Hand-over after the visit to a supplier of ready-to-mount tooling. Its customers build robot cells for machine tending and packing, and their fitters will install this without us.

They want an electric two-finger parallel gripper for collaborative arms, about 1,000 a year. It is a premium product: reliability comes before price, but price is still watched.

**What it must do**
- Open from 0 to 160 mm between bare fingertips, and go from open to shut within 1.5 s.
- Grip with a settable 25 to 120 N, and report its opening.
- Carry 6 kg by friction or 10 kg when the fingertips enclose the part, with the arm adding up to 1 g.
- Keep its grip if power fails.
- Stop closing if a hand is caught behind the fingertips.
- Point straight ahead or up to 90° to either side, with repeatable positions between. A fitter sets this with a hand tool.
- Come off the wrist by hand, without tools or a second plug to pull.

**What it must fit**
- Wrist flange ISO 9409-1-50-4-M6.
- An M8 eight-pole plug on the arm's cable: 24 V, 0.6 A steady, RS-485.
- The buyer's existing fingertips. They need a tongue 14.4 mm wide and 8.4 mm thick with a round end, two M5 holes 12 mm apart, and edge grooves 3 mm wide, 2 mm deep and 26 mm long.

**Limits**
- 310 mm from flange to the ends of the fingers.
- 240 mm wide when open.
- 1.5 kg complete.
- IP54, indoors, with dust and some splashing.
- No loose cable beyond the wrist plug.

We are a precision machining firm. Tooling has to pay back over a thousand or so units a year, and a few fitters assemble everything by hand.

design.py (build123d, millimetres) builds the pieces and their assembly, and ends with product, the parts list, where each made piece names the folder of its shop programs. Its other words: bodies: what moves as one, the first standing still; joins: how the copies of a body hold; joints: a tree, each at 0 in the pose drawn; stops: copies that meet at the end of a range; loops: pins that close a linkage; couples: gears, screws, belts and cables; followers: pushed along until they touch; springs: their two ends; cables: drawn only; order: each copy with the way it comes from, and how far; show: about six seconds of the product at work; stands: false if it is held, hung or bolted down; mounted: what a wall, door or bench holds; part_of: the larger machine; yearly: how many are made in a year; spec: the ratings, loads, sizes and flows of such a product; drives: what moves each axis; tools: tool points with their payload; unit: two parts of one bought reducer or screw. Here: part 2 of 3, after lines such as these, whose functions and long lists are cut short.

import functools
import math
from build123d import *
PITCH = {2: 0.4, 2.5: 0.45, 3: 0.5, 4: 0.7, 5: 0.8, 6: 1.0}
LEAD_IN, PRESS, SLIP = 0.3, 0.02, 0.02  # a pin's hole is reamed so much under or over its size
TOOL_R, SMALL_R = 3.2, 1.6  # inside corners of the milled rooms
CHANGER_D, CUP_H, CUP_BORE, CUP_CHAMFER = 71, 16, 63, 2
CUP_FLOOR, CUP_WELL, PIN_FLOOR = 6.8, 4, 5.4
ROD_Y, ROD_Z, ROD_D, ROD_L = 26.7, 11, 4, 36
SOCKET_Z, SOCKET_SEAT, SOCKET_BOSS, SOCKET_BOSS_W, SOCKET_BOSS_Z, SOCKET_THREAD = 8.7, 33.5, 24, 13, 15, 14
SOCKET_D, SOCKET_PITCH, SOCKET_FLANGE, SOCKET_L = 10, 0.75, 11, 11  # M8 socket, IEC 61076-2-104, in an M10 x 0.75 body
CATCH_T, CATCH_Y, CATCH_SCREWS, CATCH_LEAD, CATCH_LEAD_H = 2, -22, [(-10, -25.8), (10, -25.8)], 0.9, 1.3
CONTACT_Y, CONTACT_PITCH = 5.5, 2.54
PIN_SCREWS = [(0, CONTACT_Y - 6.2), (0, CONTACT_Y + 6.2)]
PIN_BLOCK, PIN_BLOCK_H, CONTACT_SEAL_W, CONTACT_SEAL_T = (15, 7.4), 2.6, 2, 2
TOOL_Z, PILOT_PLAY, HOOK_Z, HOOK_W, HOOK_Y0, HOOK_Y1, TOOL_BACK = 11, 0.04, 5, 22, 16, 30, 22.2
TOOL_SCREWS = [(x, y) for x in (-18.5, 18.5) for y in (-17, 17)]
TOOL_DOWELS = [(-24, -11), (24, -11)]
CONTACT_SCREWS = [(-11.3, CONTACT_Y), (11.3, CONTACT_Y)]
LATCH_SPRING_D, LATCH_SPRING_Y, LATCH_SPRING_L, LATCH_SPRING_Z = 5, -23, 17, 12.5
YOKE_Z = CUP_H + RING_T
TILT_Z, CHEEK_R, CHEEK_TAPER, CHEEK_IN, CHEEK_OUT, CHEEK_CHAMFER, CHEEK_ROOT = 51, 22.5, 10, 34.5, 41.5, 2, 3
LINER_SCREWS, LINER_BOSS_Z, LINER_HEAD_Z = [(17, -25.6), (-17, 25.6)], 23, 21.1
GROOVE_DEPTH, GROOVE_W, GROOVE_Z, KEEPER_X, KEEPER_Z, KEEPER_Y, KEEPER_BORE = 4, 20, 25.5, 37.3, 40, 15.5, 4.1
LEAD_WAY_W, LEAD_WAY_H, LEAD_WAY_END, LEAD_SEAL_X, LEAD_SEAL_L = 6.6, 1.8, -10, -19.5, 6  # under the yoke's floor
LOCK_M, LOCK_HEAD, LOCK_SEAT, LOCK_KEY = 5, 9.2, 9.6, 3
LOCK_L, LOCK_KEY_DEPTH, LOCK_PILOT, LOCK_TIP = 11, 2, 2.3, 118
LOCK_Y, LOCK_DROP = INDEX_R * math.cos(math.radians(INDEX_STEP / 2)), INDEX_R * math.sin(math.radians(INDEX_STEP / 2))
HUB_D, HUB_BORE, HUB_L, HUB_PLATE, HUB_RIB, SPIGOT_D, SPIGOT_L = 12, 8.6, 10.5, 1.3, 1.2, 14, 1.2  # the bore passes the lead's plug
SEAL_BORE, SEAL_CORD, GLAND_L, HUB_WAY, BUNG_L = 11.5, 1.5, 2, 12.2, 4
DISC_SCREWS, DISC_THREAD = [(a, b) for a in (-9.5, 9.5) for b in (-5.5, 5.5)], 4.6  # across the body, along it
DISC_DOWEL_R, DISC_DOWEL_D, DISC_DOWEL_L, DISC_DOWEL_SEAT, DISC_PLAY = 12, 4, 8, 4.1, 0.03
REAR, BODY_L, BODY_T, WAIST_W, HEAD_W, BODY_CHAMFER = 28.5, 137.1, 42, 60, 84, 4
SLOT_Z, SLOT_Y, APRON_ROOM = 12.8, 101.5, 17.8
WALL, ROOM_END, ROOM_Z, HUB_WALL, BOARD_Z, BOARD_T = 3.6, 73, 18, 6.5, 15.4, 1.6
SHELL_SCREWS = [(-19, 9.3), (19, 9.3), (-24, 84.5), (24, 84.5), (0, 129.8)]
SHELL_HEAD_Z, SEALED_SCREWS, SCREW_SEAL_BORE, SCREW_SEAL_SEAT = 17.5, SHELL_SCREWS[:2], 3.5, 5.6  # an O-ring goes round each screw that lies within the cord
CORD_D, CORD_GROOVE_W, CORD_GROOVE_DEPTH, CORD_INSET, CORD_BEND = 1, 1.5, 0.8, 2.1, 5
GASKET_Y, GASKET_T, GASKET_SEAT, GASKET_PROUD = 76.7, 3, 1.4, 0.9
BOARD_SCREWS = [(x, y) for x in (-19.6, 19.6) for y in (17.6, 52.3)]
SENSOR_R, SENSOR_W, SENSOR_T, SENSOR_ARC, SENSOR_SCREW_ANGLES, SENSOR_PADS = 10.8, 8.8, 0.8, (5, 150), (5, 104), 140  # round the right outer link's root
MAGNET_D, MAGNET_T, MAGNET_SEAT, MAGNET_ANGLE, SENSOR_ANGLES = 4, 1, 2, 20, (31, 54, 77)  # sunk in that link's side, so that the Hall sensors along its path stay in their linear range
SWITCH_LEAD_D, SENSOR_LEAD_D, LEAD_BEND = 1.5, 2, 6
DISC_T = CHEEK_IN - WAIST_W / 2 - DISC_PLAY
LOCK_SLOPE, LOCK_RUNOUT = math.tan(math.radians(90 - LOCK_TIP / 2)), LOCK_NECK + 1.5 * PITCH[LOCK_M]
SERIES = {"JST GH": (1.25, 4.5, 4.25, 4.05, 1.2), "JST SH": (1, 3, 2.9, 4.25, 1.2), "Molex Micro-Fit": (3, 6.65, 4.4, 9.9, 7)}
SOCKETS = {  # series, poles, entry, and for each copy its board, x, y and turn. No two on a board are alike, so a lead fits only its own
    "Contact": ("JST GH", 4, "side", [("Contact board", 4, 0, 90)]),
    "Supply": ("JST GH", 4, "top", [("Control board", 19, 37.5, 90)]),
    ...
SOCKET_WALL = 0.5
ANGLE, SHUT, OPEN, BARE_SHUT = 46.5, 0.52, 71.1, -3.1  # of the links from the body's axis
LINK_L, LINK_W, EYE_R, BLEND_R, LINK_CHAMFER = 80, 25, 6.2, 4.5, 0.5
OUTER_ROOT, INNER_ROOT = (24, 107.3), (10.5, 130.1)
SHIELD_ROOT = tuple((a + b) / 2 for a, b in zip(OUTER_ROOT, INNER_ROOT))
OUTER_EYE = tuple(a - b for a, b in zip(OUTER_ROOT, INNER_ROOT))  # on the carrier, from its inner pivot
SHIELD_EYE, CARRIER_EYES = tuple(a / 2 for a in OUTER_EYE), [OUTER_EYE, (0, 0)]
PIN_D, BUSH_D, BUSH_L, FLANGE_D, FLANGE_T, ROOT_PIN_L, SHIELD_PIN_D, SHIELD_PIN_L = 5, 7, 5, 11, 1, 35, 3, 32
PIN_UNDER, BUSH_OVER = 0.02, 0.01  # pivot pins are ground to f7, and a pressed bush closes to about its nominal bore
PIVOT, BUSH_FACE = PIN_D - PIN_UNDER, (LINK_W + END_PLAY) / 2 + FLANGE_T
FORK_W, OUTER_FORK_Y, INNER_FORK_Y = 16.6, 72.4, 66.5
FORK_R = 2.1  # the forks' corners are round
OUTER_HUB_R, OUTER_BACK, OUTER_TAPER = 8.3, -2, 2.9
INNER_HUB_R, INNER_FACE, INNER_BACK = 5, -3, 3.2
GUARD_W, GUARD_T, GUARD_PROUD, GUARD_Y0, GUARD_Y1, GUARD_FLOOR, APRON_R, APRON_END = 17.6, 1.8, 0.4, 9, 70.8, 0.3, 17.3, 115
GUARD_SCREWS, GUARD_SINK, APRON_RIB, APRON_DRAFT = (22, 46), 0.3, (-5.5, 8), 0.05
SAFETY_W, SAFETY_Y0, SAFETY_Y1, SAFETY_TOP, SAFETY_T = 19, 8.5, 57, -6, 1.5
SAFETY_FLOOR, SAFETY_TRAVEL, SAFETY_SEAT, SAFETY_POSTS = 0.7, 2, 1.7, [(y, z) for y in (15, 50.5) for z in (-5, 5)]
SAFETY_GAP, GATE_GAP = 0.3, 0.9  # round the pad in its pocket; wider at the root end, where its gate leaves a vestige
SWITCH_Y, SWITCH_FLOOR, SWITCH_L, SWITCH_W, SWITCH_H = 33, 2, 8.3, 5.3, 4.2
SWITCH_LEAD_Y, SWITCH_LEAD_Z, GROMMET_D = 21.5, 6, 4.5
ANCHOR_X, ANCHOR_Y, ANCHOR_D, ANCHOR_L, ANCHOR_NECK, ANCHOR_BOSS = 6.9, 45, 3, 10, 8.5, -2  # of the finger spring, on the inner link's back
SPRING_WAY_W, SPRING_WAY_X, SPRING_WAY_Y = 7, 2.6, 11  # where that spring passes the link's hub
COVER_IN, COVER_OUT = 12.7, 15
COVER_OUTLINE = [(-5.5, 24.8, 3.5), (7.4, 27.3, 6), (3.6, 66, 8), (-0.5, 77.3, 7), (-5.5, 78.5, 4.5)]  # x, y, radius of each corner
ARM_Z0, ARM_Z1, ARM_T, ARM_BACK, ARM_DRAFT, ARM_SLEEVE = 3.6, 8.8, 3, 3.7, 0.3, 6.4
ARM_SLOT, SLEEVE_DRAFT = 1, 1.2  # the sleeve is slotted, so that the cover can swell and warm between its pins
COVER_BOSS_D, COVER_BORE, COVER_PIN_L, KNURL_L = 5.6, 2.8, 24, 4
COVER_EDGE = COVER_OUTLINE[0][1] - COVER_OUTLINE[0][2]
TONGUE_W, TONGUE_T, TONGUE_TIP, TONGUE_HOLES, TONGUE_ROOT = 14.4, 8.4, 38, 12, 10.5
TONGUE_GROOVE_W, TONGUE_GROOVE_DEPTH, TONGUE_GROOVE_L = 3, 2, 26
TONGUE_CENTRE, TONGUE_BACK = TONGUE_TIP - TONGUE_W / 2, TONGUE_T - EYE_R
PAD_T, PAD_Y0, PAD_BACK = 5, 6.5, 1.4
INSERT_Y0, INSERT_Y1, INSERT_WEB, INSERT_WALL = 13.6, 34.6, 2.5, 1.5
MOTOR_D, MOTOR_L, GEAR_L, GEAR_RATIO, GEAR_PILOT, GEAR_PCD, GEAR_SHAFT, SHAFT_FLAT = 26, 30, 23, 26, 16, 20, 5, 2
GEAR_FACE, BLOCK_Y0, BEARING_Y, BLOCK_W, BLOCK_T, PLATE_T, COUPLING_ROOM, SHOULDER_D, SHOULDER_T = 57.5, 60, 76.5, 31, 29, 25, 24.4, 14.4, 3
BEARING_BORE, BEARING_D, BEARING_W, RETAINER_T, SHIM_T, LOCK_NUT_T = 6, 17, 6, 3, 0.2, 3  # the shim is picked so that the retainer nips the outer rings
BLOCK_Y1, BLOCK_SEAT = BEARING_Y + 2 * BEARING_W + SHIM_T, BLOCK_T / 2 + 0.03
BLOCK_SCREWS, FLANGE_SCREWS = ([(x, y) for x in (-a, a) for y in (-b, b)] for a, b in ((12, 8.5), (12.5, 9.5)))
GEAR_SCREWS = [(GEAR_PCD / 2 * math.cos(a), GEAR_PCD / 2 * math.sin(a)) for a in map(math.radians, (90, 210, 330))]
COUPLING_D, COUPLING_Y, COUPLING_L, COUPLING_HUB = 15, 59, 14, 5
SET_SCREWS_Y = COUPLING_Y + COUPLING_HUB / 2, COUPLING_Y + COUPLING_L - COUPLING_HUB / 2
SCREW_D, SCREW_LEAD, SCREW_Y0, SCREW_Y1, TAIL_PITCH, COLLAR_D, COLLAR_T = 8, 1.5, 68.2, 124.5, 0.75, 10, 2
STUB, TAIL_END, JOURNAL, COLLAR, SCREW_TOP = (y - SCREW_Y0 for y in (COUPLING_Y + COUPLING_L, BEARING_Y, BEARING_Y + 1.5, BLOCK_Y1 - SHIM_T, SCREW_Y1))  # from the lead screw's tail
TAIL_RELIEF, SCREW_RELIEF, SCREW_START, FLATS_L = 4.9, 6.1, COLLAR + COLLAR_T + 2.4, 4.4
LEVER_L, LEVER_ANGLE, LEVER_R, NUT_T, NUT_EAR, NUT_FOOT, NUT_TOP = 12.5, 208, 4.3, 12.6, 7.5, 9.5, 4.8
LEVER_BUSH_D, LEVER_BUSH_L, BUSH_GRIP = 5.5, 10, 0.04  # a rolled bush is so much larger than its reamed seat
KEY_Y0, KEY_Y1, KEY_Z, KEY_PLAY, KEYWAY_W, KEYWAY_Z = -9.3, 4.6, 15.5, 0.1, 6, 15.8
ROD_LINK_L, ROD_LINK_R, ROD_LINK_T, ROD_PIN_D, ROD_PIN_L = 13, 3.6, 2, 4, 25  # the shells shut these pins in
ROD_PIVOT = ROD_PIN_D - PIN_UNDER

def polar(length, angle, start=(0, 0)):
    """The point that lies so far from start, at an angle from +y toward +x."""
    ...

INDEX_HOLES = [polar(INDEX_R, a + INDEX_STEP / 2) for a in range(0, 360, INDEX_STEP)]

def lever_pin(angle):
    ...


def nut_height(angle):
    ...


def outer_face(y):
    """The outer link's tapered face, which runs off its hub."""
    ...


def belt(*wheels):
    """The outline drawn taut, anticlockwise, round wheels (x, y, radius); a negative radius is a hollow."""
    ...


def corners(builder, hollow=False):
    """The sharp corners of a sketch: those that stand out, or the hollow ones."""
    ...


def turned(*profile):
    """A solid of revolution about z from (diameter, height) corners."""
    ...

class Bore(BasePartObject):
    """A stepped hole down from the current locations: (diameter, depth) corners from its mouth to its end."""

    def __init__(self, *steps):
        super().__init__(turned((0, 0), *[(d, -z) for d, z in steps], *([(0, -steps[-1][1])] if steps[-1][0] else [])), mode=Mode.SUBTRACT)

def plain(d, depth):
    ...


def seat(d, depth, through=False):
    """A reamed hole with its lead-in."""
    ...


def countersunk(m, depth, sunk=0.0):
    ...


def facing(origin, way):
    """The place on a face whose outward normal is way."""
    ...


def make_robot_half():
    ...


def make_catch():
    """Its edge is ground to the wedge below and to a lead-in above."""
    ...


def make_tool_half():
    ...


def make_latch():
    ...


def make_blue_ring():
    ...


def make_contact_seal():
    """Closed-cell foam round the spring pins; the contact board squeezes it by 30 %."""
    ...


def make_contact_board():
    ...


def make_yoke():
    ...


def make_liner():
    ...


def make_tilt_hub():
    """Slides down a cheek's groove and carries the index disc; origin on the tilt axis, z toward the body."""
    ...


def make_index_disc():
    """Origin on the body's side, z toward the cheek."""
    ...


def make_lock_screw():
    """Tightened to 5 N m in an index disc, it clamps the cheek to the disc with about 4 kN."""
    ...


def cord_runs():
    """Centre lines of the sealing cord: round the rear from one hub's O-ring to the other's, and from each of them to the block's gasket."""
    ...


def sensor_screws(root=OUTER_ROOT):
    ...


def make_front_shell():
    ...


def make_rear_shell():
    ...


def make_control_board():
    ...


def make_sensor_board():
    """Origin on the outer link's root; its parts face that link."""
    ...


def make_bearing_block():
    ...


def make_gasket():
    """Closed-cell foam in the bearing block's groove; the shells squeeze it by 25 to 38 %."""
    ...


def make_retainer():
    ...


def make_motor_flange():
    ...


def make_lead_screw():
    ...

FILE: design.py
def make_nut():
    """Origin between its two pins; y along the screw."""
    with BuildPart() as nut:
        right = [(NUT_T / 2 - 0.6, 0.6 - NUT_FOOT, 0.6), (NUT_T / 2 + 2.2, -5.75, -2.2), (NUT_EAR, 0, ROD_LINK_R), (SCREW_D / 2 + 0.5, NUT_TOP - 2, 2)]
        extrude(belt(*right, *[(-x, y, r) for x, y, r in reversed(right)]), NUT_T / 2, both=True)
        with BuildSketch():  # a key runs in each shell
            with Locations((0, KEY_Y0)):
                RectangleRounded(KEYWAY_W - KEY_PLAY, KEY_Y1 - KEY_Y0, SMALL_R + 0.2, align=(Align.CENTER, Align.MIN))
        extrude(amount=KEY_Z, both=True)
        levels = nut.edges().group_by(Axis.Z)
        chamfer(levels[0] + levels[-1], LEAD_IN)
        with Locations((-NUT_EAR, 0, NUT_T / 2), (NUT_EAR, 0, NUT_T / 2)):
            Bore(*seat(ROD_PIN_D + BUSH_OVER, NUT_T, through=True))
        with Locations(facing((0, NUT_TOP, 0), (0, 1, 0))):
            Bore(*plain(SCREW_D, NUT_TOP + NUT_FOOT))
    return nut.part


def make_drive_link():
    with BuildPart() as link:
        with BuildSketch():
            with Locations((0, ROD_LINK_L / 2)):
                SlotCenterToCenter(ROD_LINK_L, 2 * ROD_LINK_R, rotation=90)
            with Locations((0, 0), (0, ROD_LINK_L)):
                Circle((ROD_PIVOT - PRESS) / 2, mode=Mode.SUBTRACT)
        extrude(amount=ROD_LINK_T / 2, both=True)
    return link.part


# ---------------------------------------------------------------- fingers

LEVER_END, MAGNET_AT = polar(LEVER_L, LEVER_ANGLE), polar(SENSOR_R, MAGNET_ANGLE)


def fork(y):
    """The gap between a link's ears, from y to its end."""
    with BuildSketch(Plane.YZ) as gap:
        with Locations((y, 0)):
            RectangleRounded(30, FORK_W, FORK_R, align=(Align.MIN, Align.CENTER))
    return gap.sketch


def make_outer_link():
    with BuildPart() as link:
        with BuildSketch() as bar:
            start = polar(OUTER_HUB_R, 90 - OUTER_TAPER)
            Polygon((OUTER_BACK, 0), (0, 0), start, (outer_face(LINK_L), LINK_L), (OUTER_BACK, LINK_L), align=None)
            Circle(OUTER_HUB_R)
            with Locations((0, LINK_L)):
                Circle(EYE_R)
            fillet(corners(bar, hollow=True), BLEND_R)
        extrude(amount=LINK_W / 2, both=True)
        chamfer([edge for side in link.faces().filter_by(Axis.Z) for edge in side.edges()], LINK_CHAMFER)
        extrude(belt((0, 0, OUTER_HUB_R - 0.6), (*LEVER_END, LEVER_R)), NUT_T / 2, both=True)
        extrude(fork(OUTER_FORK_Y), LINK_W, both=True, mode=Mode.SUBTRACT)
        with BuildSketch(Plane.YZ.offset(GUARD_FLOOR)):
            with Locations((GUARD_Y0, 0)):
                RectangleRounded(GUARD_Y1 + 0.2 - GUARD_Y0, GUARD_W + 0.4, TOOL_R, align=(Align.MIN, Align.CENTER))
        extrude(amount=OUTER_HUB_R, mode=Mode.SUBTRACT)
        with Locations((0, 0, LINK_W / 2), (0, LINK_L, LINK_W / 2)):
            Bore(*seat(BUSH_D, LINK_W, through=True))
        with Locations((*LEVER_END, NUT_T / 2)):
            Bore(*seat(LEVER_BUSH_D, NUT_T, through=True))
        with Locations((*MAGNET_AT, LINK_W / 2)):
            Bore(*plain(MAGNET_D + 0.1, MAGNET_SEAT))
        with Locations(*[facing((OUTER_BACK, y, 0), (-1, 0, 0)) for y in GUARD_SCREWS]):
            Bore(*countersunk(2, GUARD_FLOOR - OUTER_BACK, GUARD_SINK))
    return link.part


def make_inner_link():
    with BuildPart() as link:
        with BuildSketch() as bar:
            Polygon((INNER_FACE, 0), (INNER_BACK, 0), (INNER_BACK, LINK_L), (INNER_FACE, LINK_L), align=None)
            Circle(INNER_HUB_R)
            with Locations((0, LINK_L)):
                Circle(EYE_R)
            fillet(corners(bar, hollow=True), BLEND_R)
        extrude(amount=LINK_W / 2, both=True)
        chamfer([edge for side in link.faces().filter_by(Axis.Z) for edge in side.edges()], LINK_CHAMFER)
        extrude(fork(INNER_FORK_Y), LINK_W, both=True, mode=Mode.SUBTRACT)
        for floor in (ANCHOR_BOSS, SAFETY_FLOOR):
            with BuildSketch(Plane.YZ.offset(floor)):
                with Locations((SAFETY_Y0 - GATE_GAP, 0)):
                    RectangleRounded(SAFETY_Y1 - SAFETY_Y0 + GATE_GAP + SAFETY_GAP, SAFETY_W + 2 * SAFETY_GAP, TOOL_R, align=(Align.MIN, Align.CENTER))
                if floor == SAFETY_FLOOR:
                    with Locations((ANCHOR_Y, 0)):
                        Circle(ANCHOR_D, mode=Mode.SUBTRACT)
            extrude(amount=-INNER_HUB_R, mode=Mode.SUBTRACT)
        with BuildSketch(Plane.YZ.offset(SWITCH_FLOOR)):
            with Locations((SWITCH_Y, 0)):
                RectangleRounded(SWITCH_L + 2.7, SWITCH_W + 0.2, SMALL_R)
        extrude(amount=SAFETY_FLOOR - SWITCH_FLOOR, mode=Mode.SUBTRACT)
        with BuildSketch(Plane.YZ.offset(SPRING_WAY_X)):
            RectangleRounded(2 * SPRING_WAY_Y, SPRING_WAY_W, TOOL_R)
        extrude(amount=INNER_HUB_R, mode=Mode.SUBTRACT)
        with Locations((0, 0, LINK_W / 2), (0, LINK_L, LINK_W / 2)):
            Bore(*seat(BUSH_D, LINK_W, through=True))
        with Locations(*[facing((INNER_BACK, *p), (1, 0, 0)) for p in SAFETY_POSTS]):
            Bore(*plain(6.5, INNER_BACK - SAFETY_SEAT), (4.5, INNER_BACK - SAFETY_SEAT), (4.5, INNER_BACK - SAFETY_FLOOR))
        with Locations(*[facing((INNER_BACK, SWITCH_LEAD_Y, z), (1, 0, 0)) for z in (-SWITCH_LEAD_Z, SWITCH_LEAD_Z)]):
            Bore(*plain(GROMMET_D, INNER_BACK - SAFETY_FLOOR))
        with Locations(facing((INNER_BACK, ANCHOR_Y, 0), (1, 0, 0))):
            Bore(*seat(ANCHOR_D, INNER_BACK - ANCHOR_BOSS))
    return link.part


def make_carrier():
    """Origin on the inner link's pin."""
    lean = math.degrees(math.atan2(*OUTER_EYE)) + 90
    with BuildPart() as carrier:
        with BuildSketch() as outline:
            Polygon((-EYE_R, TONGUE_TIP), (-EYE_R, 0), polar(3.2, lean), polar(3.2, lean, OUTER_EYE), polar(-3.6, lean, OUTER_EYE), (TONGUE_BACK, TONGUE_ROOT), (TONGUE_BACK, TONGUE_TIP), align=None)
            with Locations((0, 0), OUTER_EYE):
                Circle(EYE_R)
            fillet(corners(outline, hollow=True), BLEND_R)
        extrude(amount=TONGUE_W / 2, both=True)
        with BuildSketch(Plane.YZ):
            with Locations((TONGUE_CENTRE, 0)):
                Rectangle(TONGUE_W, 2 * TONGUE_W, align=(Align.MIN, Align.CENTER))
                Circle(TONGUE_W / 2, mode=Mode.SUBTRACT)
        extrude(amount=TONGUE_W, both=True, mode=Mode.SUBTRACT)
        for side in (-1, 1):
            with BuildSketch(Plane.XY.offset(side * (TONGUE_W / 2 - TONGUE_GROOVE_DEPTH))):
                with Locations((TONGUE_T / 2 - EYE_R, TONGUE_TIP)):
                    SlotOverall(2 * TONGUE_GROOVE_L, TONGUE_GROOVE_W, rotation=90)
            extrude(amount=side * TONGUE_GROOVE_DEPTH, mode=Mode.SUBTRACT)
        for at, d in (((0, 0), PIVOT + SLIP), (OUTER_EYE, PIVOT + SLIP), (SHIELD_EYE, SHIELD_PIN_D + 0.1)):
            with Locations((*at, TONGUE_W / 2)):
                Bore(*seat(d, TONGUE_W, through=True))
        with Locations(*[facing((-EYE_R, y, 0), (-1, 0, 0)) for y in (TONGUE_CENTRE, TONGUE_CENTRE - TONGUE_HOLES)]):
            Bore(*plain(5, TONGUE_T))
        with Locations(*[facing((x - EYE_R, y, 0), (-1, 0, 0)) for x, y in CARRIER_EYES]):  # a set screw holds each pin
            Bore(*plain(3, EYE_R))
    return carrier.part


def insert_section():
    """Corners (x, z) of the channel that slides into the tongue's grooves."""
    web, lip = -EYE_R - 0.1, (TONGUE_T - TONGUE_GROOVE_W) / 2 - EYE_R
    side, tip = TONGUE_W / 2 + 0.1, TONGUE_W / 2 - TONGUE_GROOVE_DEPTH + 0.3
    half = [(web - INSERT_WEB, side + INSERT_WALL), (lip + 2.6, side + INSERT_WALL), (lip + 2.6, tip), (lip, tip), (lip, side), (web, side)]
    return half + [(x, -z) for x, z in reversed(half)]


def make_pad_insert():
    with BuildPart() as insert:
        with BuildSketch(Plane.XZ.offset(-INSERT_Y0)):
            Polygon(*insert_section(), align=None)
        extrude(amount=INSERT_Y1 - INSERT_Y0, dir=(0, 1, 0))
    return insert.part


def pad_room():
    """Where the tongue lies in the pad."""
    with BuildPart() as room:
        with BuildSketch(Plane.YZ.offset(-EYE_R - 0.1)):
            with Locations((TONGUE_CENTRE, 0)):
                Circle(TONGUE_W / 2 + 0.1)
                Rectangle(TONGUE_CENTRE, TONGUE_W + 0.2, align=(Align.MAX, Align.CENTER))
        extrude(amount=TONGUE_T)
        (x1, z0), (x0, _) = insert_section()[2:4]
        with Locations((x1, TONGUE_CENTRE, 0)):  # square as far as the insert goes
            Box(x1 + EYE_R + 0.1, INSERT_Y1 - TONGUE_CENTRE, TONGUE_W + 0.2, align=(Align.MAX, Align.MIN, Align.CENTER))
        with Locations(*[((x0 + x1) / 2, INSERT_Y0, s * (z0 + 1)) for s in (-1, 1)]):
            Box(x1 - x0, TONGUE_GROOVE_L, 2, align=(Align.CENTER, Align.MIN, Align.CENTER), mode=Mode.SUBTRACT)
    return room.part


def make_pad():
    with BuildPart() as pad:
        with BuildSketch(Plane.YZ.offset(-EYE_R - PAD_T)):
            with Locations((TONGUE_CENTRE, 0)):
                Circle(TONGUE_W / 2 + PAD_T)
                Rectangle(TONGUE_CENTRE - PAD_Y0, TONGUE_W + 2 * PAD_T, align=(Align.MAX, Align.CENTER))
        extrude(amount=EYE_R + PAD_T + PAD_BACK)
        for end, radius in ((0, 1.5), (-1, 3)):
            fillet(pad.faces().sort_by(Axis.X)[end].edges().filter_by(lambda e: e.center().Y > PAD_Y0 + 1), radius)
        add(pad_room(), mode=Mode.SUBTRACT)
        add(make_pad_insert(), mode=Mode.SUBTRACT)
    return pad.part


def guard_joint():
    """Where the guard's apron meets the outer link's face."""
    return math.sqrt(APRON_R**2 - OUTER_HUB_R**2) * math.cos(math.radians(OUTER_TAPER)) + OUTER_HUB_R * math.sin(math.radians(OUTER_TAPER))


def apron_end():
    """The outer and inner corner of the apron's free end, which is square to the link and takes the gate."""
    x, y = polar(APRON_R, APRON_END)
    return Vector(x, y), Vector(math.sqrt((APRON_R - GUARD_T) ** 2 - (y + APRON_DRAFT) ** 2), y + APRON_DRAFT)


def apron_rib():
    """Props the apron on the link's hub."""
    low, high = APRON_RIB
    with BuildPart() as rib:
        with BuildSketch():
            Polygon((4, low + 0.2), (APRON_R, low), (APRON_R, high), (4, high - 0.2), align=None)
            Circle(APRON_R - GUARD_T / 2, mode=Mode.INTERSECT)
            Circle(OUTER_HUB_R + 0.1, mode=Mode.SUBTRACT)
            Polygon((0, 0), (outer_face(0) + 0.1, 0), (outer_face(high) + 0.1, high), (0, high), align=None, mode=Mode.SUBTRACT)
        extrude(amount=1, both=True)
        with BuildSketch(Plane.XZ):
            Polygon((4, -0.45), (APRON_R, -0.6), (APRON_R, 0.6), (4, 0.45), align=None)
        extrude(amount=APRON_R, both=True, mode=Mode.INTERSECT)
    return rib.part


def make_guard():
    """A strip in the outer link's face, and an apron that shuts the body's slot at every angle."""
    top = lambda y: outer_face(y) + GUARD_PROUD
    start = guard_joint() - 2
    with BuildPart() as guard:
        with BuildSketch(Plane.YZ):
            with Locations((start - 5, 0)):
                RectangleRounded(GUARD_Y1 - start + 5, GUARD_W, TOOL_R, align=(Align.MIN, Align.CENTER))
        extrude(amount=APRON_R)
        with BuildSketch():
            Polygon((top(start), start), (top(start) - GUARD_T, start), (top(LINK_L) - GUARD_T, LINK_L), (top(LINK_L), LINK_L), align=None)
        extrude(amount=LINK_W, both=True, mode=Mode.INTERSECT)
        with BuildSketch():
            Circle(APRON_R)
            Circle(APRON_R - GUARD_T, mode=Mode.SUBTRACT)
            (tip, inner), y = apron_end(), guard_joint() - 0.25
            Polygon(2 * inner - tip, 2 * tip - inner, (2 * APRON_R, y), (outer_face(y) + 0.05, y), (outer_face(0) + 0.05, 0), align=None, mode=Mode.INTERSECT)
        extrude(amount=LINK_W / 2 - 0.2, both=True)
        add(apron_rib())
        for y in GUARD_SCREWS:
            with Locations(facing((GUARD_FLOOR, y, 0), (1, 0, 0))):
                Cone(2.1, 2.2, top(y) - GUARD_FLOOR - 1, align=(Align.CENTER, Align.CENTER, Align.MIN))
            with Locations(facing((GUARD_FLOOR, y, 0), (-1, 0, 0))):
                Bore((1.65, 0), (1.55, 4.6))
        with Locations((GUARD_FLOOR, GUARD_Y1 - 4, 0)):  # a rest for its far end
            Box(top(GUARD_Y1) - GUARD_FLOOR - 1, 1.1, 10, align=(Align.MIN, Align.CENTER, Align.CENTER))
    return guard.part


def make_safety_pad():
    """Floats on four posts in the inner link's face. Pressed home at an end or an edge, it still moves the switch by 0.65 or more."""
    rim, under = SAFETY_FLOOR - SAFETY_TRAVEL, SAFETY_TOP + SAFETY_T
    middle, length = (SAFETY_Y0 + SAFETY_Y1) / 2, SAFETY_Y1 - SAFETY_Y0
    with BuildPart() as pad:
        with BuildSketch(Plane.YZ.offset(rim)):
            with Locations((middle, 0)):
                RectangleRounded(length, SAFETY_W, TOOL_R)
        extrude(amount=SAFETY_TOP - rim, taper=1)
        fillet(pad.faces().sort_by(Axis.X)[0].edges(), 1.2)
        with BuildSketch(Plane.YZ.offset(rim)):
            with Locations((middle, 0)):
                RectangleRounded(length - 2.4, SAFETY_W - 2.4, TOOL_R - 1.2)
        extrude(amount=under - rim, taper=1, mode=Mode.SUBTRACT)
        with Locations(*[facing((under, *p), (1, 0, 0)) for p in SAFETY_POSTS]):
            Cone(2.15, 2.05, SAFETY_SEAT - under, align=(Align.CENTER, Align.CENTER, Align.MIN))
        fillet(pad.edges().filter_by_position(Axis.X, under - 0.01, under + 0.01), 0.4)
        with Locations(*[facing((SAFETY_SEAT, *p), (1, 0, 0)) for p in SAFETY_POSTS]):
            Bore((1.65, 0), (1.55, SAFETY_SEAT - under))
    return pad.part


def cover_arm():
    """The root sleeve, a bar, and the riser and gusset that join it to the cover."""
    with BuildPart() as arm:
        with BuildSketch(Plane.YZ):
            Polygon((1, ARM_Z0), (COVER_EDGE + 2, ARM_Z0), (COVER_EDGE + 18, COVER_IN), (COVER_EDGE, COVER_IN), (COVER_EDGE - ARM_DRAFT, ARM_Z1), (1, ARM_Z1), align=None)
        extrude(amount=ARM_BACK)
        with BuildSketch(Plane.XY.offset(COVER_IN)):
            Polygon((ARM_BACK, 0), (ARM_BACK, COVER_EDGE + 20), (ARM_BACK - ARM_T / 2, COVER_EDGE + 20), (ARM_BACK - ARM_T / 2, COVER_EDGE + 3.5), (ARM_BACK - ARM_T, COVER_EDGE + 2), (ARM_BACK - ARM_T, 0), align=None)
        extrude(amount=ARM_Z0 - COVER_IN, taper=0.6, mode=Mode.INTERSECT)
        with BuildSketch(Plane.XY.offset(ARM_Z1)) as sleeve:
            SlotCenterPoint((0, ARM_SLOT / 2), (0, ARM_SLOT), ARM_SLEEVE)
        extrude(amount=SLOT_Z - 0.2 - ARM_Z1, taper=SLEEVE_DRAFT)
        extrude(sleeve.sketch, amount=ARM_Z0 - ARM_Z1, taper=SLEEVE_DRAFT)
        with BuildSketch():
            SlotCenterPoint((0, ARM_SLOT / 2), (0, ARM_SLOT), SHIELD_PIN_D + 0.25)
        extrude(amount=SLOT_Z, mode=Mode.SUBTRACT)
        chamfer([edge for end in arm.faces().filter_by(Plane.XY) for mouth in end.inner_wires() for edge in mouth.edges()], LEAD_IN)
    return arm.part


def make_cover_rh():
    """A middle link: an arm carries it on the shield pin, clear of the finger spring, and a boss on the fingertip."""
    with BuildPart() as cover:
        with BuildSketch(Plane.XY.offset(COVER_IN)):
            add(belt(*COVER_OUTLINE))
        extrude(amount=COVER_OUT - COVER_IN)
        fillet(cover.edges().group_by(Axis.Z)[-1], 1.4)
        add(cover_arm())
        foot = TONGUE_W / 2 + 0.15
        with Locations((0, LINK_L, foot)):
            Cone(COVER_BOSS_D / 2 - 0.12, COVER_BOSS_D / 2, COVER_IN - foot, align=(Align.CENTER, Align.CENTER, Align.MIN))
        with Locations(facing((0, LINK_L, foot), (0, 0, -1))):
            Bore((SHIELD_PIN_D + 0.4, 0), (COVER_BORE, LEAD_IN), (COVER_BORE, COVER_IN - foot))
    return cover.part


def make_cover_lh():
    with BuildPart() as cover:
        add(make_cover_rh())
        mirror(about=Plane.XY, mode=Mode.REPLACE)
    return cover.part


def make_spring(outer, wire, length):
    with BuildPart() as spring:
        with BuildSketch():
            Circle(outer / 2)
            Circle(outer / 2 - wire, mode=Mode.SUBTRACT)
        extrude(amount=length)
    return spring.part


def finger_spring_ends():
    """Where the finger spring meets the shield pin and the anchor pin, in the inner link's frame; its loops go on round both."""
    root, anchor = Vector(*SHIELD_EYE).rotate(Axis.Z, ANGLE), Vector(ANCHOR_X, ANCHOR_Y)
    along = (anchor - root).normalized()
    return root + along * SHIELD_PIN_D / 2, anchor - along * (ANCHOR_D / 2 + 0.35)


SPRING_ROOT, SPRING_END = finger_spring_ends()
FINGER_SPRING = (6, 0.8, (SPRING_END - SPRING_ROOT).length)
LATCH_SPRING = (LATCH_SPRING_D, 0.8, LATCH_SPRING_L)
SAFETY_SPRING = (6, 0.4, SAFETY_FLOOR - SAFETY_TOP - SAFETY_T)


def make_finger_spring():
    """Pulls the finger open with 0.11 to 0.15 N m, well over its weight's moment, so that every pin, the nut and the block always lie against the side on which a grip loads them."""
    return make_spring(*FINGER_SPRING)


def make_latch_spring():
    return make_spring(*LATCH_SPRING)


def make_safety_spring():
    return make_spring(*SAFETY_SPRING)


# ---------------------------------------------------------------- bought parts


def make_screw(m, length, head, key=0.0, top=0.0):
    """A shank under z = 0 and a head given as (diameter, height) corners, with a hexagon socket."""
    with BuildPart() as screw:
        add(turned((0, -length), (0.8 * m, -length), (m, 0.1 * m - length), *head, (0, top)))
        if key:
            with BuildSketch(Plane.XY.offset(top)):
                RegularPolygon(key / 2, 6, major_radius=False)
            extrude(amount=-0.45 * m, mode=Mode.SUBTRACT)
    return screw.part


def make_cap_screw(m, length):
    d, key = {2: (3.8, 1.5), 2.5: (4.5, 2), 3: (5.5, 2.5)}[m]
    return make_screw(m, length, [(m, 0), (d, 0), (d, 0.9 * m), (d - 0.2 * m, m)], key, m)


def make_flat_screw(m, length):
    return make_screw(m, length, [(m, -0.62 * m), (2.24 * m, 0)], {2: 1.3, 2.5: 1.5, 3: 2, 4: 2.5}[m])


def make_pan_screw(m, length, d, height):
    return make_screw(m, length, [(m, 0), (d, 0), (d, 0.45 * height), (0.6 * d, height)], 0.65 * m, height)


def make_set_screw(m, length):
    return make_screw(m, length, [(m, 0)], m / 2)


def make_bearing_nut():
    with BuildPart() as nut:
        with BuildSketch():
            RegularPolygon(5, 6, major_radius=False)
        extrude(amount=LOCK_NUT_T)
        add(turned((BEARING_BORE, 0), (9.9, 0), (12, 0.6), (12, LOCK_NUT_T - 0.6), (9.9, LOCK_NUT_T), (BEARING_BORE, LOCK_NUT_T)), mode=Mode.INTERSECT)
    return nut.part


def make_coupling():
    """Two hubs and the sliding disc between them, drawn as one."""
    d, near, far = COUPLING_D, COUPLING_HUB + 0.5, COUPLING_L - COUPLING_HUB - 0.5
    with BuildPart() as coupling:
        add(turned((0, 0), (d, 0), (d, near), (d - 0.6, near), (d - 0.6, far), (d, far), (d, COUPLING_L), (0, COUPLING_L)))
        with Locations(facing((0, 0, 0), (0, 0, -1)), (0, 0, COUPLING_L)):
            Bore(*seat(GEAR_SHAFT, COUPLING_HUB))
        with Locations(*[facing((0, -d / 2, y - COUPLING_Y), (0, -1, 0)) for y in SET_SCREWS_Y]):
            Bore(*plain(3, d / 2))
    return coupling.part


def make_anchor_pin():
    """Its grooves raise ridges that grip in a plain hole; the spring hangs in its neck."""
    d, grip = ANCHOR_D, ANCHOR_D + 0.05
    return make_round((0, 0), (d - 0.6, 0), (grip, 0.4), (grip, 4.4), (d, 4.8), (d, ANCHOR_NECK - 0.6), (2, ANCHOR_NECK - 0.5), (2, ANCHOR_NECK + 0.5), (d, ANCHOR_NECK + 0.6), (d, ANCHOR_L - 0.3), (d - 0.6, ANCHOR_L), (0, ANCHOR_L))


def make_dowel(d, length):
    with BuildPart() as pin:
        Cylinder(d / 2, length, align=(Align.CENTER, Align.CENTER, Align.MIN))
        chamfer(pin.edges().filter_by(GeomType.CIRCLE), d / 10)
    return pin.part


def make_cover_pin():
    """Its knurled ends bite into the covers' bosses, which are 0.2 smaller."""
    with BuildPart() as pin:
        add(make_dowel(SHIELD_PIN_D, COVER_PIN_L))
        with BuildSketch(Plane.XY, Plane.XY.offset(COVER_PIN_L - KNURL_L)):
            with PolarLocations(SHIELD_PIN_D / 2 + 0.1, 12):
                RegularPolygon(0.35, 3, rotation=180)
        extrude(amount=KNURL_L, mode=Mode.SUBTRACT)
    return pin.part


def make_round(*profile):
    with BuildPart() as piece:
        with BuildSketch(Plane.XZ):
            Polygon(*[(d / 2, z) for d, z in profile], align=None)
        revolve()
    return piece.part


def make_ring(inside, outside, length):
    return make_round((inside, 0), (outside, 0), (outside, length), (inside, length))


def make_bush():
    """Origin under the flange."""
    bore, d, end = PIN_D + BUSH_OVER, BUSH_D + BUSH_GRIP, FLANGE_T - BUSH_L
    return make_round((bore, end), (d - 0.5, end), (d, end + 0.4), (d, 0), (FLANGE_D, 0), (FLANGE_D, FLANGE_T), (bore, FLANGE_T))


def make_grommet():
    """Origin under its flange."""
    end = SAFETY_FLOOR - INNER_BACK
    return make_round((SWITCH_LEAD_D, end), (GROMMET_D, end), (GROMMET_D, 0), (GROMMET_D + 1.3, 0), (GROMMET_D + 1.3, 0.5), (SWITCH_LEAD_D, 0.5))

def make_bung(cores):
    """Shuts a tilt hub's bore, blind or round the lead's cores."""
    with BuildPart() as bung:
        Cylinder(HUB_BORE / 2 + 0.25, BUNG_L, align=(Align.CENTER, Align.CENTER, Align.MIN))
        if cores:
            with BuildSketch():
                SlotOverall(cores * 1.05, 1)
            extrude(amount=BUNG_L, mode=Mode.SUBTRACT)
    return bung.part


def make_lead_seal():
    """Closes the lead's way under the yoke; the blue ring squeezes it. Origin in its middle, x along the lead."""
    with BuildPart() as seal:
        with BuildSketch(Plane.YZ):
            Rectangle(LEAD_WAY_W + 0.6, LEAD_WAY_H + 0.3)
            SlotOverall(4 * 1.05, 1, mode=Mode.SUBTRACT)
        extrude(amount=LEAD_SEAL_L / 2, both=True)
    return seal.part


def make_outer_ring():
    """With the balls and both seals, which lie below its faces."""
    w = BEARING_W
    return make_round((13.8, 0), (BEARING_D, 0), (BEARING_D, w), (13.8, w), (13.8, w - 0.3), (9.6, w - 0.3), (9.6, 0.3), (13.8, 0.3))


def make_motor():
    """Origin on the gearhead's front face, as for its other parts."""
    a, b = -GEAR_L - MOTOR_L, -GEAR_L
    return make_round((0, a), (MOTOR_D - 1, a), (MOTOR_D, a + 0.5), (MOTOR_D, b), (3.06, b), (3.06, b - 4), (12.6, b - 4), (12.6, a + 6), (3.06, a + 6), (3.06, a + 1.9), (0, a + 1.9))


def make_rotor():
    a, b = -GEAR_L - MOTOR_L, -GEAR_L
    return make_round((0, a + 2), (3, a + 2), (3, a + 6.1), (12, a + 6.1), (12, b - 4.1), (3, b - 4.1), (3, b + 1), (5, b + 1), (5, b + 11), (0, b + 11))


def make_gearhead():
    with BuildPart() as case:
        add(turned((5.4, -GEAR_L), (MOTOR_D - 0.6, -GEAR_L), (MOTOR_D, LEAD_IN - GEAR_L), (MOTOR_D, 0), (GEAR_PILOT - 0.02, 0), (GEAR_PILOT - 0.02, 0.9), (GEAR_PILOT - 0.6, 1.2),
                   (GEAR_SHAFT + 0.06, 1.2), (GEAR_SHAFT + 0.06, -8), (22, -8), (22, 6.5 - GEAR_L), (5.4, 6.5 - GEAR_L)))
        with Locations(*GEAR_SCREWS):
            Bore(*plain(2, 5.5))
    return case.part


def make_gear_output():
    with BuildPart() as shaft:
        add(turned((0, 11.4 - GEAR_L), (5.6, 11.4 - GEAR_L), (5.6, 6.6 - GEAR_L), (21, 6.6 - GEAR_L), (21, -8.1), (GEAR_SHAFT - 0.01, -8.1), (GEAR_SHAFT - 0.01, 6.1), (GEAR_SHAFT - 0.6, 6.4), (0, 6.4)))
        with Locations((0, -SHAFT_FLAT, 2)):
            Box(GEAR_SHAFT, 1, 7, align=(Align.CENTER, Align.MAX, Align.MIN), mode=Mode.SUBTRACT)
    return shaft.part


def make_socket():
    """M8, 8 poles, female; origin under its flange."""
    with BuildPart() as socket:
        flange = SOCKET_FLANGE - 0.2
        add(turned((0, -SOCKET_L), (SOCKET_D, -SOCKET_L), (SOCKET_D, 0), (flange, 0), (flange, 1.2), (8, 1.2), (8, -5), (5.4, -5), (5.4, 0.6), (0, 0.6)))
        with Locations((0, 0, 0.6)):
            Bore(*plain(0.7, 4))
            with PolarLocations(1.7, 7):
                Bore(*plain(0.7, 4))
    return socket.part


def make_spring_pins():
    with BuildPart() as block:
        with BuildSketch():
            SlotCenterToCenter(PIN_SCREWS[1][1] - PIN_SCREWS[0][1], 5, rotation=90)
            with Locations(*[(x, y - CONTACT_Y) for x, y in PIN_SCREWS]):
                Circle(1.1, mode=Mode.SUBTRACT)
        extrude(amount=1.6)
        Box(*PIN_BLOCK, PIN_BLOCK_H, align=(Align.CENTER, Align.CENTER, Align.MIN))
        with GridLocations(CONTACT_PITCH, 0, 4, 1):
            Cylinder(0.55, TOOL_Z - BOARD_T - PIN_FLOOR, align=(Align.CENTER, Align.CENTER, Align.MIN))
    return block.part


def socket_size(name):
    series, poles = SOCKETS[name][:2]
    pitch, beyond, thick, length, _ = SERIES[series]
    return pitch * (poles - 1) + beyond, thick, length


def plug_length(name):
    """From the socket's closed back to the plug's end."""
    return sum(SERIES[SOCKETS[name][0]][3:])


def make_plug(name, tight=0.04):
    """Origin on its socket's closed back; a rib keys it."""
    wide, thick, _ = socket_size(name)
    with BuildPart() as plug:
        with BuildSketch(Plane.XY.offset(2 * SOCKET_WALL)):
            Rectangle(wide - 2 * SOCKET_WALL + tight, thick - 2 * SOCKET_WALL)
            with Locations((0, SOCKET_WALL - thick / 2)):
                Rectangle(1, 2 * SOCKET_WALL)
        extrude(amount=plug_length(name) - 2 * SOCKET_WALL)
    return plug.part


def make_board_socket(name):
    with BuildPart() as socket:
        Box(*socket_size(name), align=(Align.CENTER, Align.CENTER, Align.MIN))
        add(make_plug(name, tight=0), mode=Mode.SUBTRACT)
    return socket.part


def make_switch():
    """Origin under its base, z toward the plunger."""
    with BuildPart() as case:
        Box(SWITCH_W, SWITCH_L, SWITCH_H, align=(Align.CENTER, Align.CENTER, Align.MIN))
        with Locations((0, 0, SWITCH_H)):
            Bore(*plain(1.7, 0.5), (2.7, 0.5), (2.7, 0.9 + SAFETY_TRAVEL + 0.2))
    return case.part


def make_switch_plunger():
    collar, top = SWITCH_H - 0.5, SWITCH_FLOOR - SAFETY_TOP - SAFETY_T
    return make_round((0, collar - 0.4), (2.6, collar - 0.4), (2.6, collar), (1.6, collar), (1.6, top - 0.2), (1.2, top), (0, top))


def make_o_ring(bore, cord):
    with BuildPart() as ring:
        Torus((bore + cord) / 2, cord / 2)
    return ring.part


def make_cord(run):
    with BuildPart() as cord:
        with BuildSketch(Plane(run @ 0, z_dir=run % 0)):
            Circle(CORD_D / 2)
        sweep(path=run)
    return cord.part


# ---------------------------------------------------------------- where things lie

FRONT = Pos(0, 0, REAR) * Rot(90, 0, 0)  # the body's own frame
BACK = FRONT * Rot(0, 180, 0)
SIDES = (FRONT, BACK)  # right finger, left finger
NUT_Y = nut_height(ANGLE)
ROD_ANGLE = math.degrees(math.atan2(lever_pin(ANGLE)[0] - NUT_EAR, lever_pin(ANGLE)[1] - NUT_Y))
OUTER, INNER, SHIELD = ([side * Pos(*root) * Rot(0, 0, -ANGLE) for side in SIDES] for root in (OUTER_ROOT, INNER_ROOT, SHIELD_ROOT))
CARRIER = [side * Pos(*polar(LINK_L, ANGLE, INNER_ROOT)) for side in SIDES]
ROD = [side * Pos(NUT_EAR, NUT_Y) * Rot(0, 0, -ROD_ANGLE) for side in SIDES]
DISC = [Rot(0, 0, turn) * Pos(WAIST_W / 2, 0, TILT_Z) * Plane.YZ.location for turn in (0, 180)]
LOCKS = [(s, y) for s in (1, -1) for y in (-LOCK_Y, LOCK_Y)]
FLIP = Rot(180, 0, 0)
BOARDS = {"Contact board": Pos(0, CONTACT_Y, TOOL_Z - BOARD_T), "Control board": BACK * Pos(0, 0, -BOARD_Z), "Sensor board": BACK * Pos(-OUTER_ROOT[0], OUTER_ROOT[1], -BOARD_Z)}


def socket_places(name):
    _, thick, length = socket_size(name)
    lying = Pos(0, -length / 2, thick / 2) * Rot(-90, 0, 0) if SOCKETS[name][2] == "side" else Location()
    return [BOARDS[board] * Pos(x, y, BOARD_T) * Rot(0, 0, turn) * lying for board, x, y, turn in SOCKETS[name][3]]


def on_axis(y):
    return Pos(0, 0, REAR + y)


def bush_places(link):
    """Root bushes go in from outside, those of the ears from within the fork."""
    return [link * Pos(0, 0, LINK_W / 2), link * FLIP * Pos(0, 0, LINK_W / 2), link * Pos(0, LINK_L, FORK_W / 2) * FLIP, link * Pos(0, LINK_L, -FORK_W / 2)]


if __name__ == "__main__":
    disc, hub, outer, inner, carrier, pad, insert = make_index_disc(), make_tilt_hub(), make_outer_link(), make_inner_link(), make_carrier(), make_pad(), make_pad_insert()
    guard, safety_pad, cover_rh, cover_lh, drive_link = make_guard(), make_safety_pad(), make_cover_rh(), make_cover_lh(), make_drive_link()
    bush, switch, plunger, safety_spring, o_ring = make_bush(), make_switch(), make_switch_plunger(), make_safety_spring(), make_o_ring(SEAL_BORE, SEAL_CORD)
    inner_ring, outer_ring, lever_bush = make_ring(BEARING_BORE, 9.5, BEARING_W), make_outer_ring(), make_ring(ROD_PIN_D + BUSH_OVER, LEVER_BUSH_D + BUSH_GRIP, LEVER_BUSH_L)
    rear_cord, side_cord = [make_cord(run) for run in cord_runs()[:2]]
    flat_m4, flat_m3, flat_m25, flat_m2, retainer_screw = make_flat_screw(4, 14), make_flat_screw(3, 8), make_flat_screw(2.5, 6), make_flat_screw(2, 6), make_flat_screw(2.5, 8)
    cap_m3, cap_m25, cap_m2, keeper = make_cap_screw(3, 25), make_cap_screw(2.5, 8), make_cap_screw(2, 8), make_cap_screw(2, 12)
    board_screw, pin_screw, liner_screw = make_pan_screw(2, 5, 4, 1.6), make_pan_screw(2, 4, 4, 1.6), make_pan_screw(2.2, 6.5, 4.2, 1.8)
    post_screw = make_screw(2, 5, [(2, 0), (6, 0), (6, 0.6), (4, 1.1)], 1.3, 1.1)
    set_m3, set_m5, shaft_screw, lock_screw = make_set_screw(3, 3), make_set_screw(5, 8), make_set_screw(3, 4), make_lock_screw()
    root_pin, tip_pin, shield_pin, rod_pin = (make_dowel(*size) for size in ((PIVOT, ROOT_PIN_L), (PIVOT, LINK_W), (SHIELD_PIN_D, SHIELD_PIN_L), (ROD_PIVOT, ROD_PIN_L)))
    disc_dowel, tool_dowel, cover_pin, anchor_pin, finger_spring = make_dowel(DISC_DOWEL_D, DISC_DOWEL_L), make_dowel(3, 10), make_cover_pin(), make_anchor_pin(), make_finger_spring()

    assembly = Compound(children=[
        Location() * make_robot_half(),  # Robot half-1
        facing((-ROD_L / 2, ROD_Y, ROD_Z), (1, 0, 0)) * make_dowel(ROD_D, ROD_L),  # Hook rod-1
        Pos(0, 0, CUP_FLOOR) * make_catch(),  # Catch-1
        *[Pos(*p, CUP_FLOOR + CATCH_T) * flat_m25 for p in CATCH_SCREWS],  # Catch screw
        facing((-SOCKET_SEAT, 0, SOCKET_Z), (-1, 0, 0)) * make_socket(),  # Socket-1
        Pos(0, CONTACT_Y, PIN_FLOOR) * make_spring_pins(),  # Spring pins-1
        *[Pos(*p, PIN_FLOOR + 1.6) * pin_screw for p in PIN_SCREWS],  # Pin block screw
        Pos(0, CONTACT_Y, PIN_FLOOR + PIN_BLOCK_H) * make_contact_seal(),  # Contact seal-1
        Location() * make_tool_half(),  # Tool half-1
        Location() * make_latch(),  # Latch-1
        facing((0, LATCH_SPRING_Y, LATCH_SPRING_Z), (0, 1, 0)) * make_latch_spring(),  # Latch spring-1
        BOARDS["Contact board"] * make_contact_board(),  # Contact board-1
        *[Pos(*p, TOOL_Z - BOARD_T) * FLIP * board_screw for p in CONTACT_SCREWS],  # Board screw
        *[Pos(*p, TOOL_Z) * tool_dowel for p in TOOL_DOWELS],  # Tool dowel
        Pos(0, 0, CUP_H) * make_blue_ring(),  # Blue ring-1
        Location() * make_yoke(),  # Yoke-1
        *[Pos(*p, TOOL_Z) * FLIP * flat_m4 for p in TOOL_SCREWS],  # Yoke screw
        Pos(LEAD_SEAL_X, 0, YOKE_Z + LEAD_WAY_H / 2) * make_lead_seal(),  # Lead seal-1
        Location() * make_liner(),  # Liner-1
        *[Pos(*p, LINER_HEAD_Z) * FLIP * liner_screw for p in LINER_SCREWS],  # Liner screw
        *[at * Pos(0, 0, CHEEK_IN - WAIST_W / 2) * Rot(0, 180, 0) * hub for at in DISC],  # Tilt hub
        *[facing((x, KEEPER_Y, KEEPER_Z), (0, 1, 0)) * keeper for x in (KEEPER_X, -KEEPER_X)],  # Keeper screw
        *[facing((s * CHEEK_OUT, y, TILT_Z - LOCK_DROP), (s, 0, 0)) * lock_screw for s, y in LOCKS],  # Lock screw
        *[at * disc for at in DISC],  # Index disc
        *[at * Pos(s * DISC_DOWEL_R, 0, 0.3 - DISC_DOWEL_SEAT) * disc_dowel for at in DISC for s in (-1, 1)],  # Disc dowel
        *[at * Pos(0, 0, -SPIGOT_L - GLAND_L / 2) * o_ring for at in DISC],  # Hub seal
        DISC[0] * Pos(0, 0, CHEEK_IN - WAIST_W / 2 - HUB_L) * make_bung(0),  # Blind bung-1
        DISC[1] * Pos(0, 0, CHEEK_IN - WAIST_W / 2 - HUB_L) * make_bung(4),  # Lead bung-1
        *[at * Pos(*p, DISC_T - 0.15) * flat_m3 for at in DISC for p in DISC_SCREWS],  # Disc screw
        FRONT * make_front_shell(),  # Front shell-1
        BACK * make_rear_shell(),  # Rear shell-1
        FRONT * Pos(0, 0, CORD_GROOVE_DEPTH - CORD_D / 2) * rear_cord,  # Rear cord-1
        *[FRONT * Pos(0, 0, CORD_GROOVE_DEPTH - CORD_D / 2) * Rot(0, turn, 0) * side_cord for turn in (0, 180)],  # Side cord
        *[FRONT * Pos(*p, CORD_GROOVE_DEPTH - CORD_D / 2) * make_o_ring(SCREW_SEAL_BORE, CORD_D) for p in SEALED_SCREWS],  # Screw seal
        *[BACK * Pos(*p, SHELL_HEAD_Z) * cap_m3 for p in SHELL_SCREWS],  # Shell screw
        BOARDS["Control board"] * make_control_board(),  # Control board-1
        BOARDS["Sensor board"] * make_sensor_board(),  # Sensor board-1
        *[at * make_board_socket("Contact") for at in socket_places("Contact")],  # Contact socket
        *[at * make_plug("Contact") for at in socket_places("Contact")],  # Contact plug
        *[at * make_board_socket("Supply") for at in socket_places("Supply")],  # Supply socket
        *[at * make_plug("Supply") for at in socket_places("Supply")],  # Supply plug
        *[at * make_board_socket("Phase") for at in socket_places("Phase")],  # Phase socket
        *[at * make_plug("Phase") for at in socket_places("Phase")],  # Phase plug
        *[at * make_board_socket("Hall") for at in socket_places("Hall")],  # Hall socket
        *[at * make_plug("Hall") for at in socket_places("Hall")],  # Hall plug
        *[at * make_board_socket("Sensor") for at in socket_places("Sensor")],  # Sensor socket
        *[at * make_plug("Sensor") for at in socket_places("Sensor")],  # Sensor plug
        *[at * make_board_socket("Switch") for at in socket_places("Switch")],  # Switch socket
        *[at * make_plug("Switch") for at in socket_places("Switch")],  # Switch plug
        *[at * make_board_socket("Left switch") for at in socket_places("Left switch")],  # Left switch socket
        *[at * make_plug("Left switch") for at in socket_places("Left switch")],  # Left switch plug
        *[BACK * Pos(*p, BOARD_T - BOARD_Z) * board_screw for p in BOARD_SCREWS],  # Board screw
        *[FRONT * Pos(*p, BOARD_Z - SENSOR_T) * FLIP * pin_screw for p in sensor_screws()],  # Sensor screw
        on_axis(GEAR_FACE) * make_motor(),  # Motor-1
        on_axis(GEAR_FACE) * make_rotor(),  # Rotor-1
        on_axis(GEAR_FACE) * make_gearhead(),  # Gearhead-1
        on_axis(GEAR_FACE) * make_gear_output(),  # Gearhead output-1
        on_axis(GEAR_FACE) * make_motor_flange(),  # Motor flange-1
        *[on_axis(BLOCK_Y0 + 1.2) * Pos(*p) * cap_m2 for p in GEAR_SCREWS],  # Gearhead screw
        on_axis(BLOCK_Y0) * make_bearing_block(),  # Bearing block-1
        on_axis(GASKET_Y - GASKET_T / 2) * make_gasket(),  # Gasket-1
        *[on_axis(BEARING_Y + k * BEARING_W) * inner_ring for k in range(2)],  # Bearing inner ring
        *[on_axis(BEARING_Y + k * BEARING_W) * outer_ring for k in range(2)],  # Bearing outer ring
        on_axis(BLOCK_Y1 - SHIM_T) * make_ring(11, BEARING_D - 0.1, SHIM_T),  # Shim-1
        on_axis(BLOCK_Y1) * make_retainer(),  # Retainer-1
        *[on_axis(BLOCK_Y1 + RETAINER_T) * Pos(*p) * retainer_screw for p in BLOCK_SCREWS],  # Retainer screw
        *[on_axis(GEAR_FACE) * FLIP * Pos(*p) * cap_m25 for p in FLANGE_SCREWS],  # Flange screw
        on_axis(SCREW_Y0) * make_lead_screw(),  # Lead screw-1
        on_axis(BEARING_Y - LOCK_NUT_T) * make_bearing_nut(),  # Bearing nut-1
        on_axis(COUPLING_Y) * make_coupling(),  # Coupling-1
        *[facing((0, -SHAFT_FLAT - 4, REAR + y), (0, -1, 0)) * shaft_screw for y in SET_SCREWS_Y],  # Shaft screw
        FRONT * Pos(0, NUT_Y) * make_nut(),  # Nut-1
        OUTER[0] * Pos(*MAGNET_AT, LINK_W / 2 - MAGNET_SEAT) * make_round((0, 0), (MAGNET_D, 0), (MAGNET_D, MAGNET_T), (0, MAGNET_T)),  # Magnet-1
        *[at * Pos(0, 0, s * (NUT_T + ROD_LINK_T + 0.2) / 2) * drive_link for at in ROD for s in (1, -1)],  # Drive link
        *[at * Pos(0, y, -ROD_PIN_L / 2) * rod_pin for at in ROD for y in (0, ROD_LINK_L)],  # Drive pin
        *[at * Pos(0, 0, -ROOT_PIN_L / 2) * root_pin for at in OUTER + INNER],  # Root pin
        *[at * Pos(0, 0, -SHIELD_PIN_L / 2) * shield_pin for at in SHIELD],  # Shield pin
        *[at * outer for at in OUTER],  # Outer link
        *[at * inner for at in INNER],  # Inner link
        *[place * bush for at in OUTER + INNER for place in bush_places(at)],  # Bush
        *[at * Pos(*LEVER_END, -LEVER_BUSH_L / 2) * lever_bush for at in OUTER],  # Lever bush
        *[at * guard for at in OUTER],  # Guard
        *[at * facing((OUTER_BACK + GUARD_SINK, y, 0), (-1, 0, 0)) * flat_m2 for at in OUTER for y in GUARD_SCREWS],  # Guard screw
        *[at * safety_pad for at in INNER],  # Safety pad
        *[at * facing((SAFETY_FLOOR, *p), (-1, 0, 0)) * safety_spring for at in INNER for p in SAFETY_POSTS],  # Safety spring
        *[at * facing((SAFETY_SEAT, *p), (1, 0, 0)) * post_screw for at in INNER for p in SAFETY_POSTS],  # Post screw
        *[at * Pos(SWITCH_FLOOR, SWITCH_Y) * Rot(0, -90, 0) * switch for at in INNER],  # Switch
        *[at * Pos(SWITCH_FLOOR, SWITCH_Y) * Rot(0, -90, 0) * plunger for at in INNER],  # Switch plunger
        *[at * facing((INNER_BACK, SWITCH_LEAD_Y, s * SWITCH_LEAD_Z), (1, 0, 0)) * make_grommet() for at, s in zip(INNER, (1, -1))],  # Grommet
        *[at * facing((ANCHOR_X - ANCHOR_NECK, ANCHOR_Y, 0), (1, 0, 0)) * anchor_pin for at in INNER],  # Anchor pin
        *[at * facing(SPRING_ROOT, SPRING_END - SPRING_ROOT) * finger_spring for at in INNER],  # Finger spring
        *[at * Pos(0, LINK_L, -COVER_PIN_L / 2) * cover_pin for at in SHIELD],  # Cover pin
        *[at * cover_rh for at in SHIELD],  # Cover RH
        *[at * cover_lh for at in SHIELD],  # Cover LH
        *[at * carrier for at in CARRIER],  # Carrier
        *[at * Pos(0, LINK_L, -LINK_W / 2) * tip_pin for at in OUTER + INNER],  # Carrier pin
        *[at * facing((x - 3 - PIVOT / 2, y, 0), (-1, 0, 0)) * set_m3 for x, y in CARRIER_EYES for at in CARRIER],  # Set screw
        *[at * insert for at in CARRIER],  # Pad insert
        *[at * pad for at in CARRIER],  # Pad
        *[at * facing((8 - EYE_R - 0.1, y, 0), (1, 0, 0)) * set_m5 for at in CARRIER for y in (TONGUE_CENTRE, TONGUE_CENTRE - TONGUE_HOLES)],  # Pad screw
    ])


# ---------------------------------------------------------------- the product

ALU, HARD_ALU, SILVER, BLACK = "aluminium 6061-T6", "aluminium 7075-T6", "#b4b7b4 anodised aluminium", "#2c2e2c plastic"
GEARMOTOR = "brushless motor 26 mm 24 V 50 W with Hall sensors and planetary gearbox 26:1"
PIVOT_PIN = "pin, ground to f7,"
BEARING, SWITCH = "sealed angular contact ball bearing 706 AC 2RS 6x17x6", "sealed safety microswitch IP67 30 V 0.1 A, normally closed, trips at 0.4 of 2 mm, with high-flex two-core cable"


def made(name, material, finish, **more):
    return {name: {"folder": name.lower().replace(" ", "_"), "material": material, "finish": finish, **more}}


def thread(male, d, pitch, start, end):
    return {"male": male, "d": d, "pitch": pitch, "from": list(start), "to": list(end)}


def copies(name, *numbers):
    return [f"{name}-{n}" for n in numbers or (1,)]


def span(name, first, last):
    return copies(name, *range(first, last + 1))


def spot(place, *point):
    return [round(v, 4) for v in (place * Pos(*point)).position]


def way(place, *direction):
    return [round(v, 6) for v in (place * Pos(*direction)).position - place.position]


pieces = {
    **made("Robot half", HARD_ALU, SILVER), **made("Tool half", HARD_ALU, SILVER), **made("Blue ring", ALU, "#2f7fc1 anodised aluminium"),
    **made("Catch", "stainless steel 420", "stainless steel"), **made("Latch", "stainless steel 420", "stainless steel"), **made("Gasket", "foam", "black rubber"), **made("Contact seal", "foam", "black rubber"),
    **made("Latch spring", "stainless steel 304", "stainless steel"), **made("Safety spring", "stainless steel 304", "stainless steel"), **made("Finger spring", "stainless steel 304", "stainless steel"),
    **made("Yoke", ALU, SILVER), **made("Liner", "PC-ABS", "black plastic"), **made("Tilt hub", "acetal (POM)", "black plastic"),
    **made("Front shell", ALU, SILVER), **made("Rear shell", ALU, SILVER),
    **made("Index disc", "stainless steel 303", "stainless steel", threads=[thread(False, LOCK_M, PITCH[LOCK_M], (*p, DISC_T), (*p, 0)) for p in INDEX_HOLES]),
    **made("Lock screw", "stainless steel 420", "stainless steel", threads=[thread(True, LOCK_M, PITCH[LOCK_M], (0, 0, -LOCK_RUNOUT), (0, 0, -LOCK_L))]),
    **made("Contact board", "FR4", "green"), **made("Control board", "FR4", "green"), **made("Sensor board", "FR4", "green"),
    **made("Bearing block", ALU, "aluminium"), **made("Motor flange", ALU, "aluminium"), **made("Retainer", "stainless steel 304", "stainless steel"),
    **made("Lead screw", "stainless steel 303", "stainless steel", threads=[thread(True, BEARING_BORE, TAIL_PITCH, (0, 0, STUB), (0, 0, TAIL_END)), thread(True, SCREW_D, SCREW_LEAD, (0, 0, SCREW_START), (0, 0, SCREW_TOP))]),
    **made("Nut", "phosphor bronze", "bronze", threads=[thread(False, SCREW_D, SCREW_LEAD, (0, NUT_TOP, 0), (0, -NUT_FOOT, 0))]),
    **made("Drive link", "stainless steel 304", "stainless steel"),
    **made("Outer link", HARD_ALU, "#c9ccca anodised aluminium"), **made("Inner link", HARD_ALU, "#c9ccca anodised aluminium"), **made("Carrier", HARD_ALU, "#c9ccca anodised aluminium"),
    **made("Guard", "PC-ABS", "#555856 plastic"), **made("Safety pad", "PC-ABS", BLACK),
    **made("Cover RH", "PA6", BLACK), **made("Cover LH", "PA6", BLACK),
    **made("Pad insert", ALU, "aluminium"), **made("Pad", "rubber NBR", "black rubber"),
    # The gear motor, each bearing and each switch is one bought unit, listed by its fixed and moving parts
    "Motor": {"bought": GEARMOTOR, "material": "steel", "finish": "blackened steel", "grams": 68},
    "Rotor": {"bought": GEARMOTOR, "material": "steel", "finish": "steel", "grams": 19},
    "Gearhead": {"bought": GEARMOTOR, "material": "steel", "finish": "steel", "grams": 55, "threads": [thread(False, 2, PITCH[2], (*p, 0), (*p, -5.5)) for p in GEAR_SCREWS]},
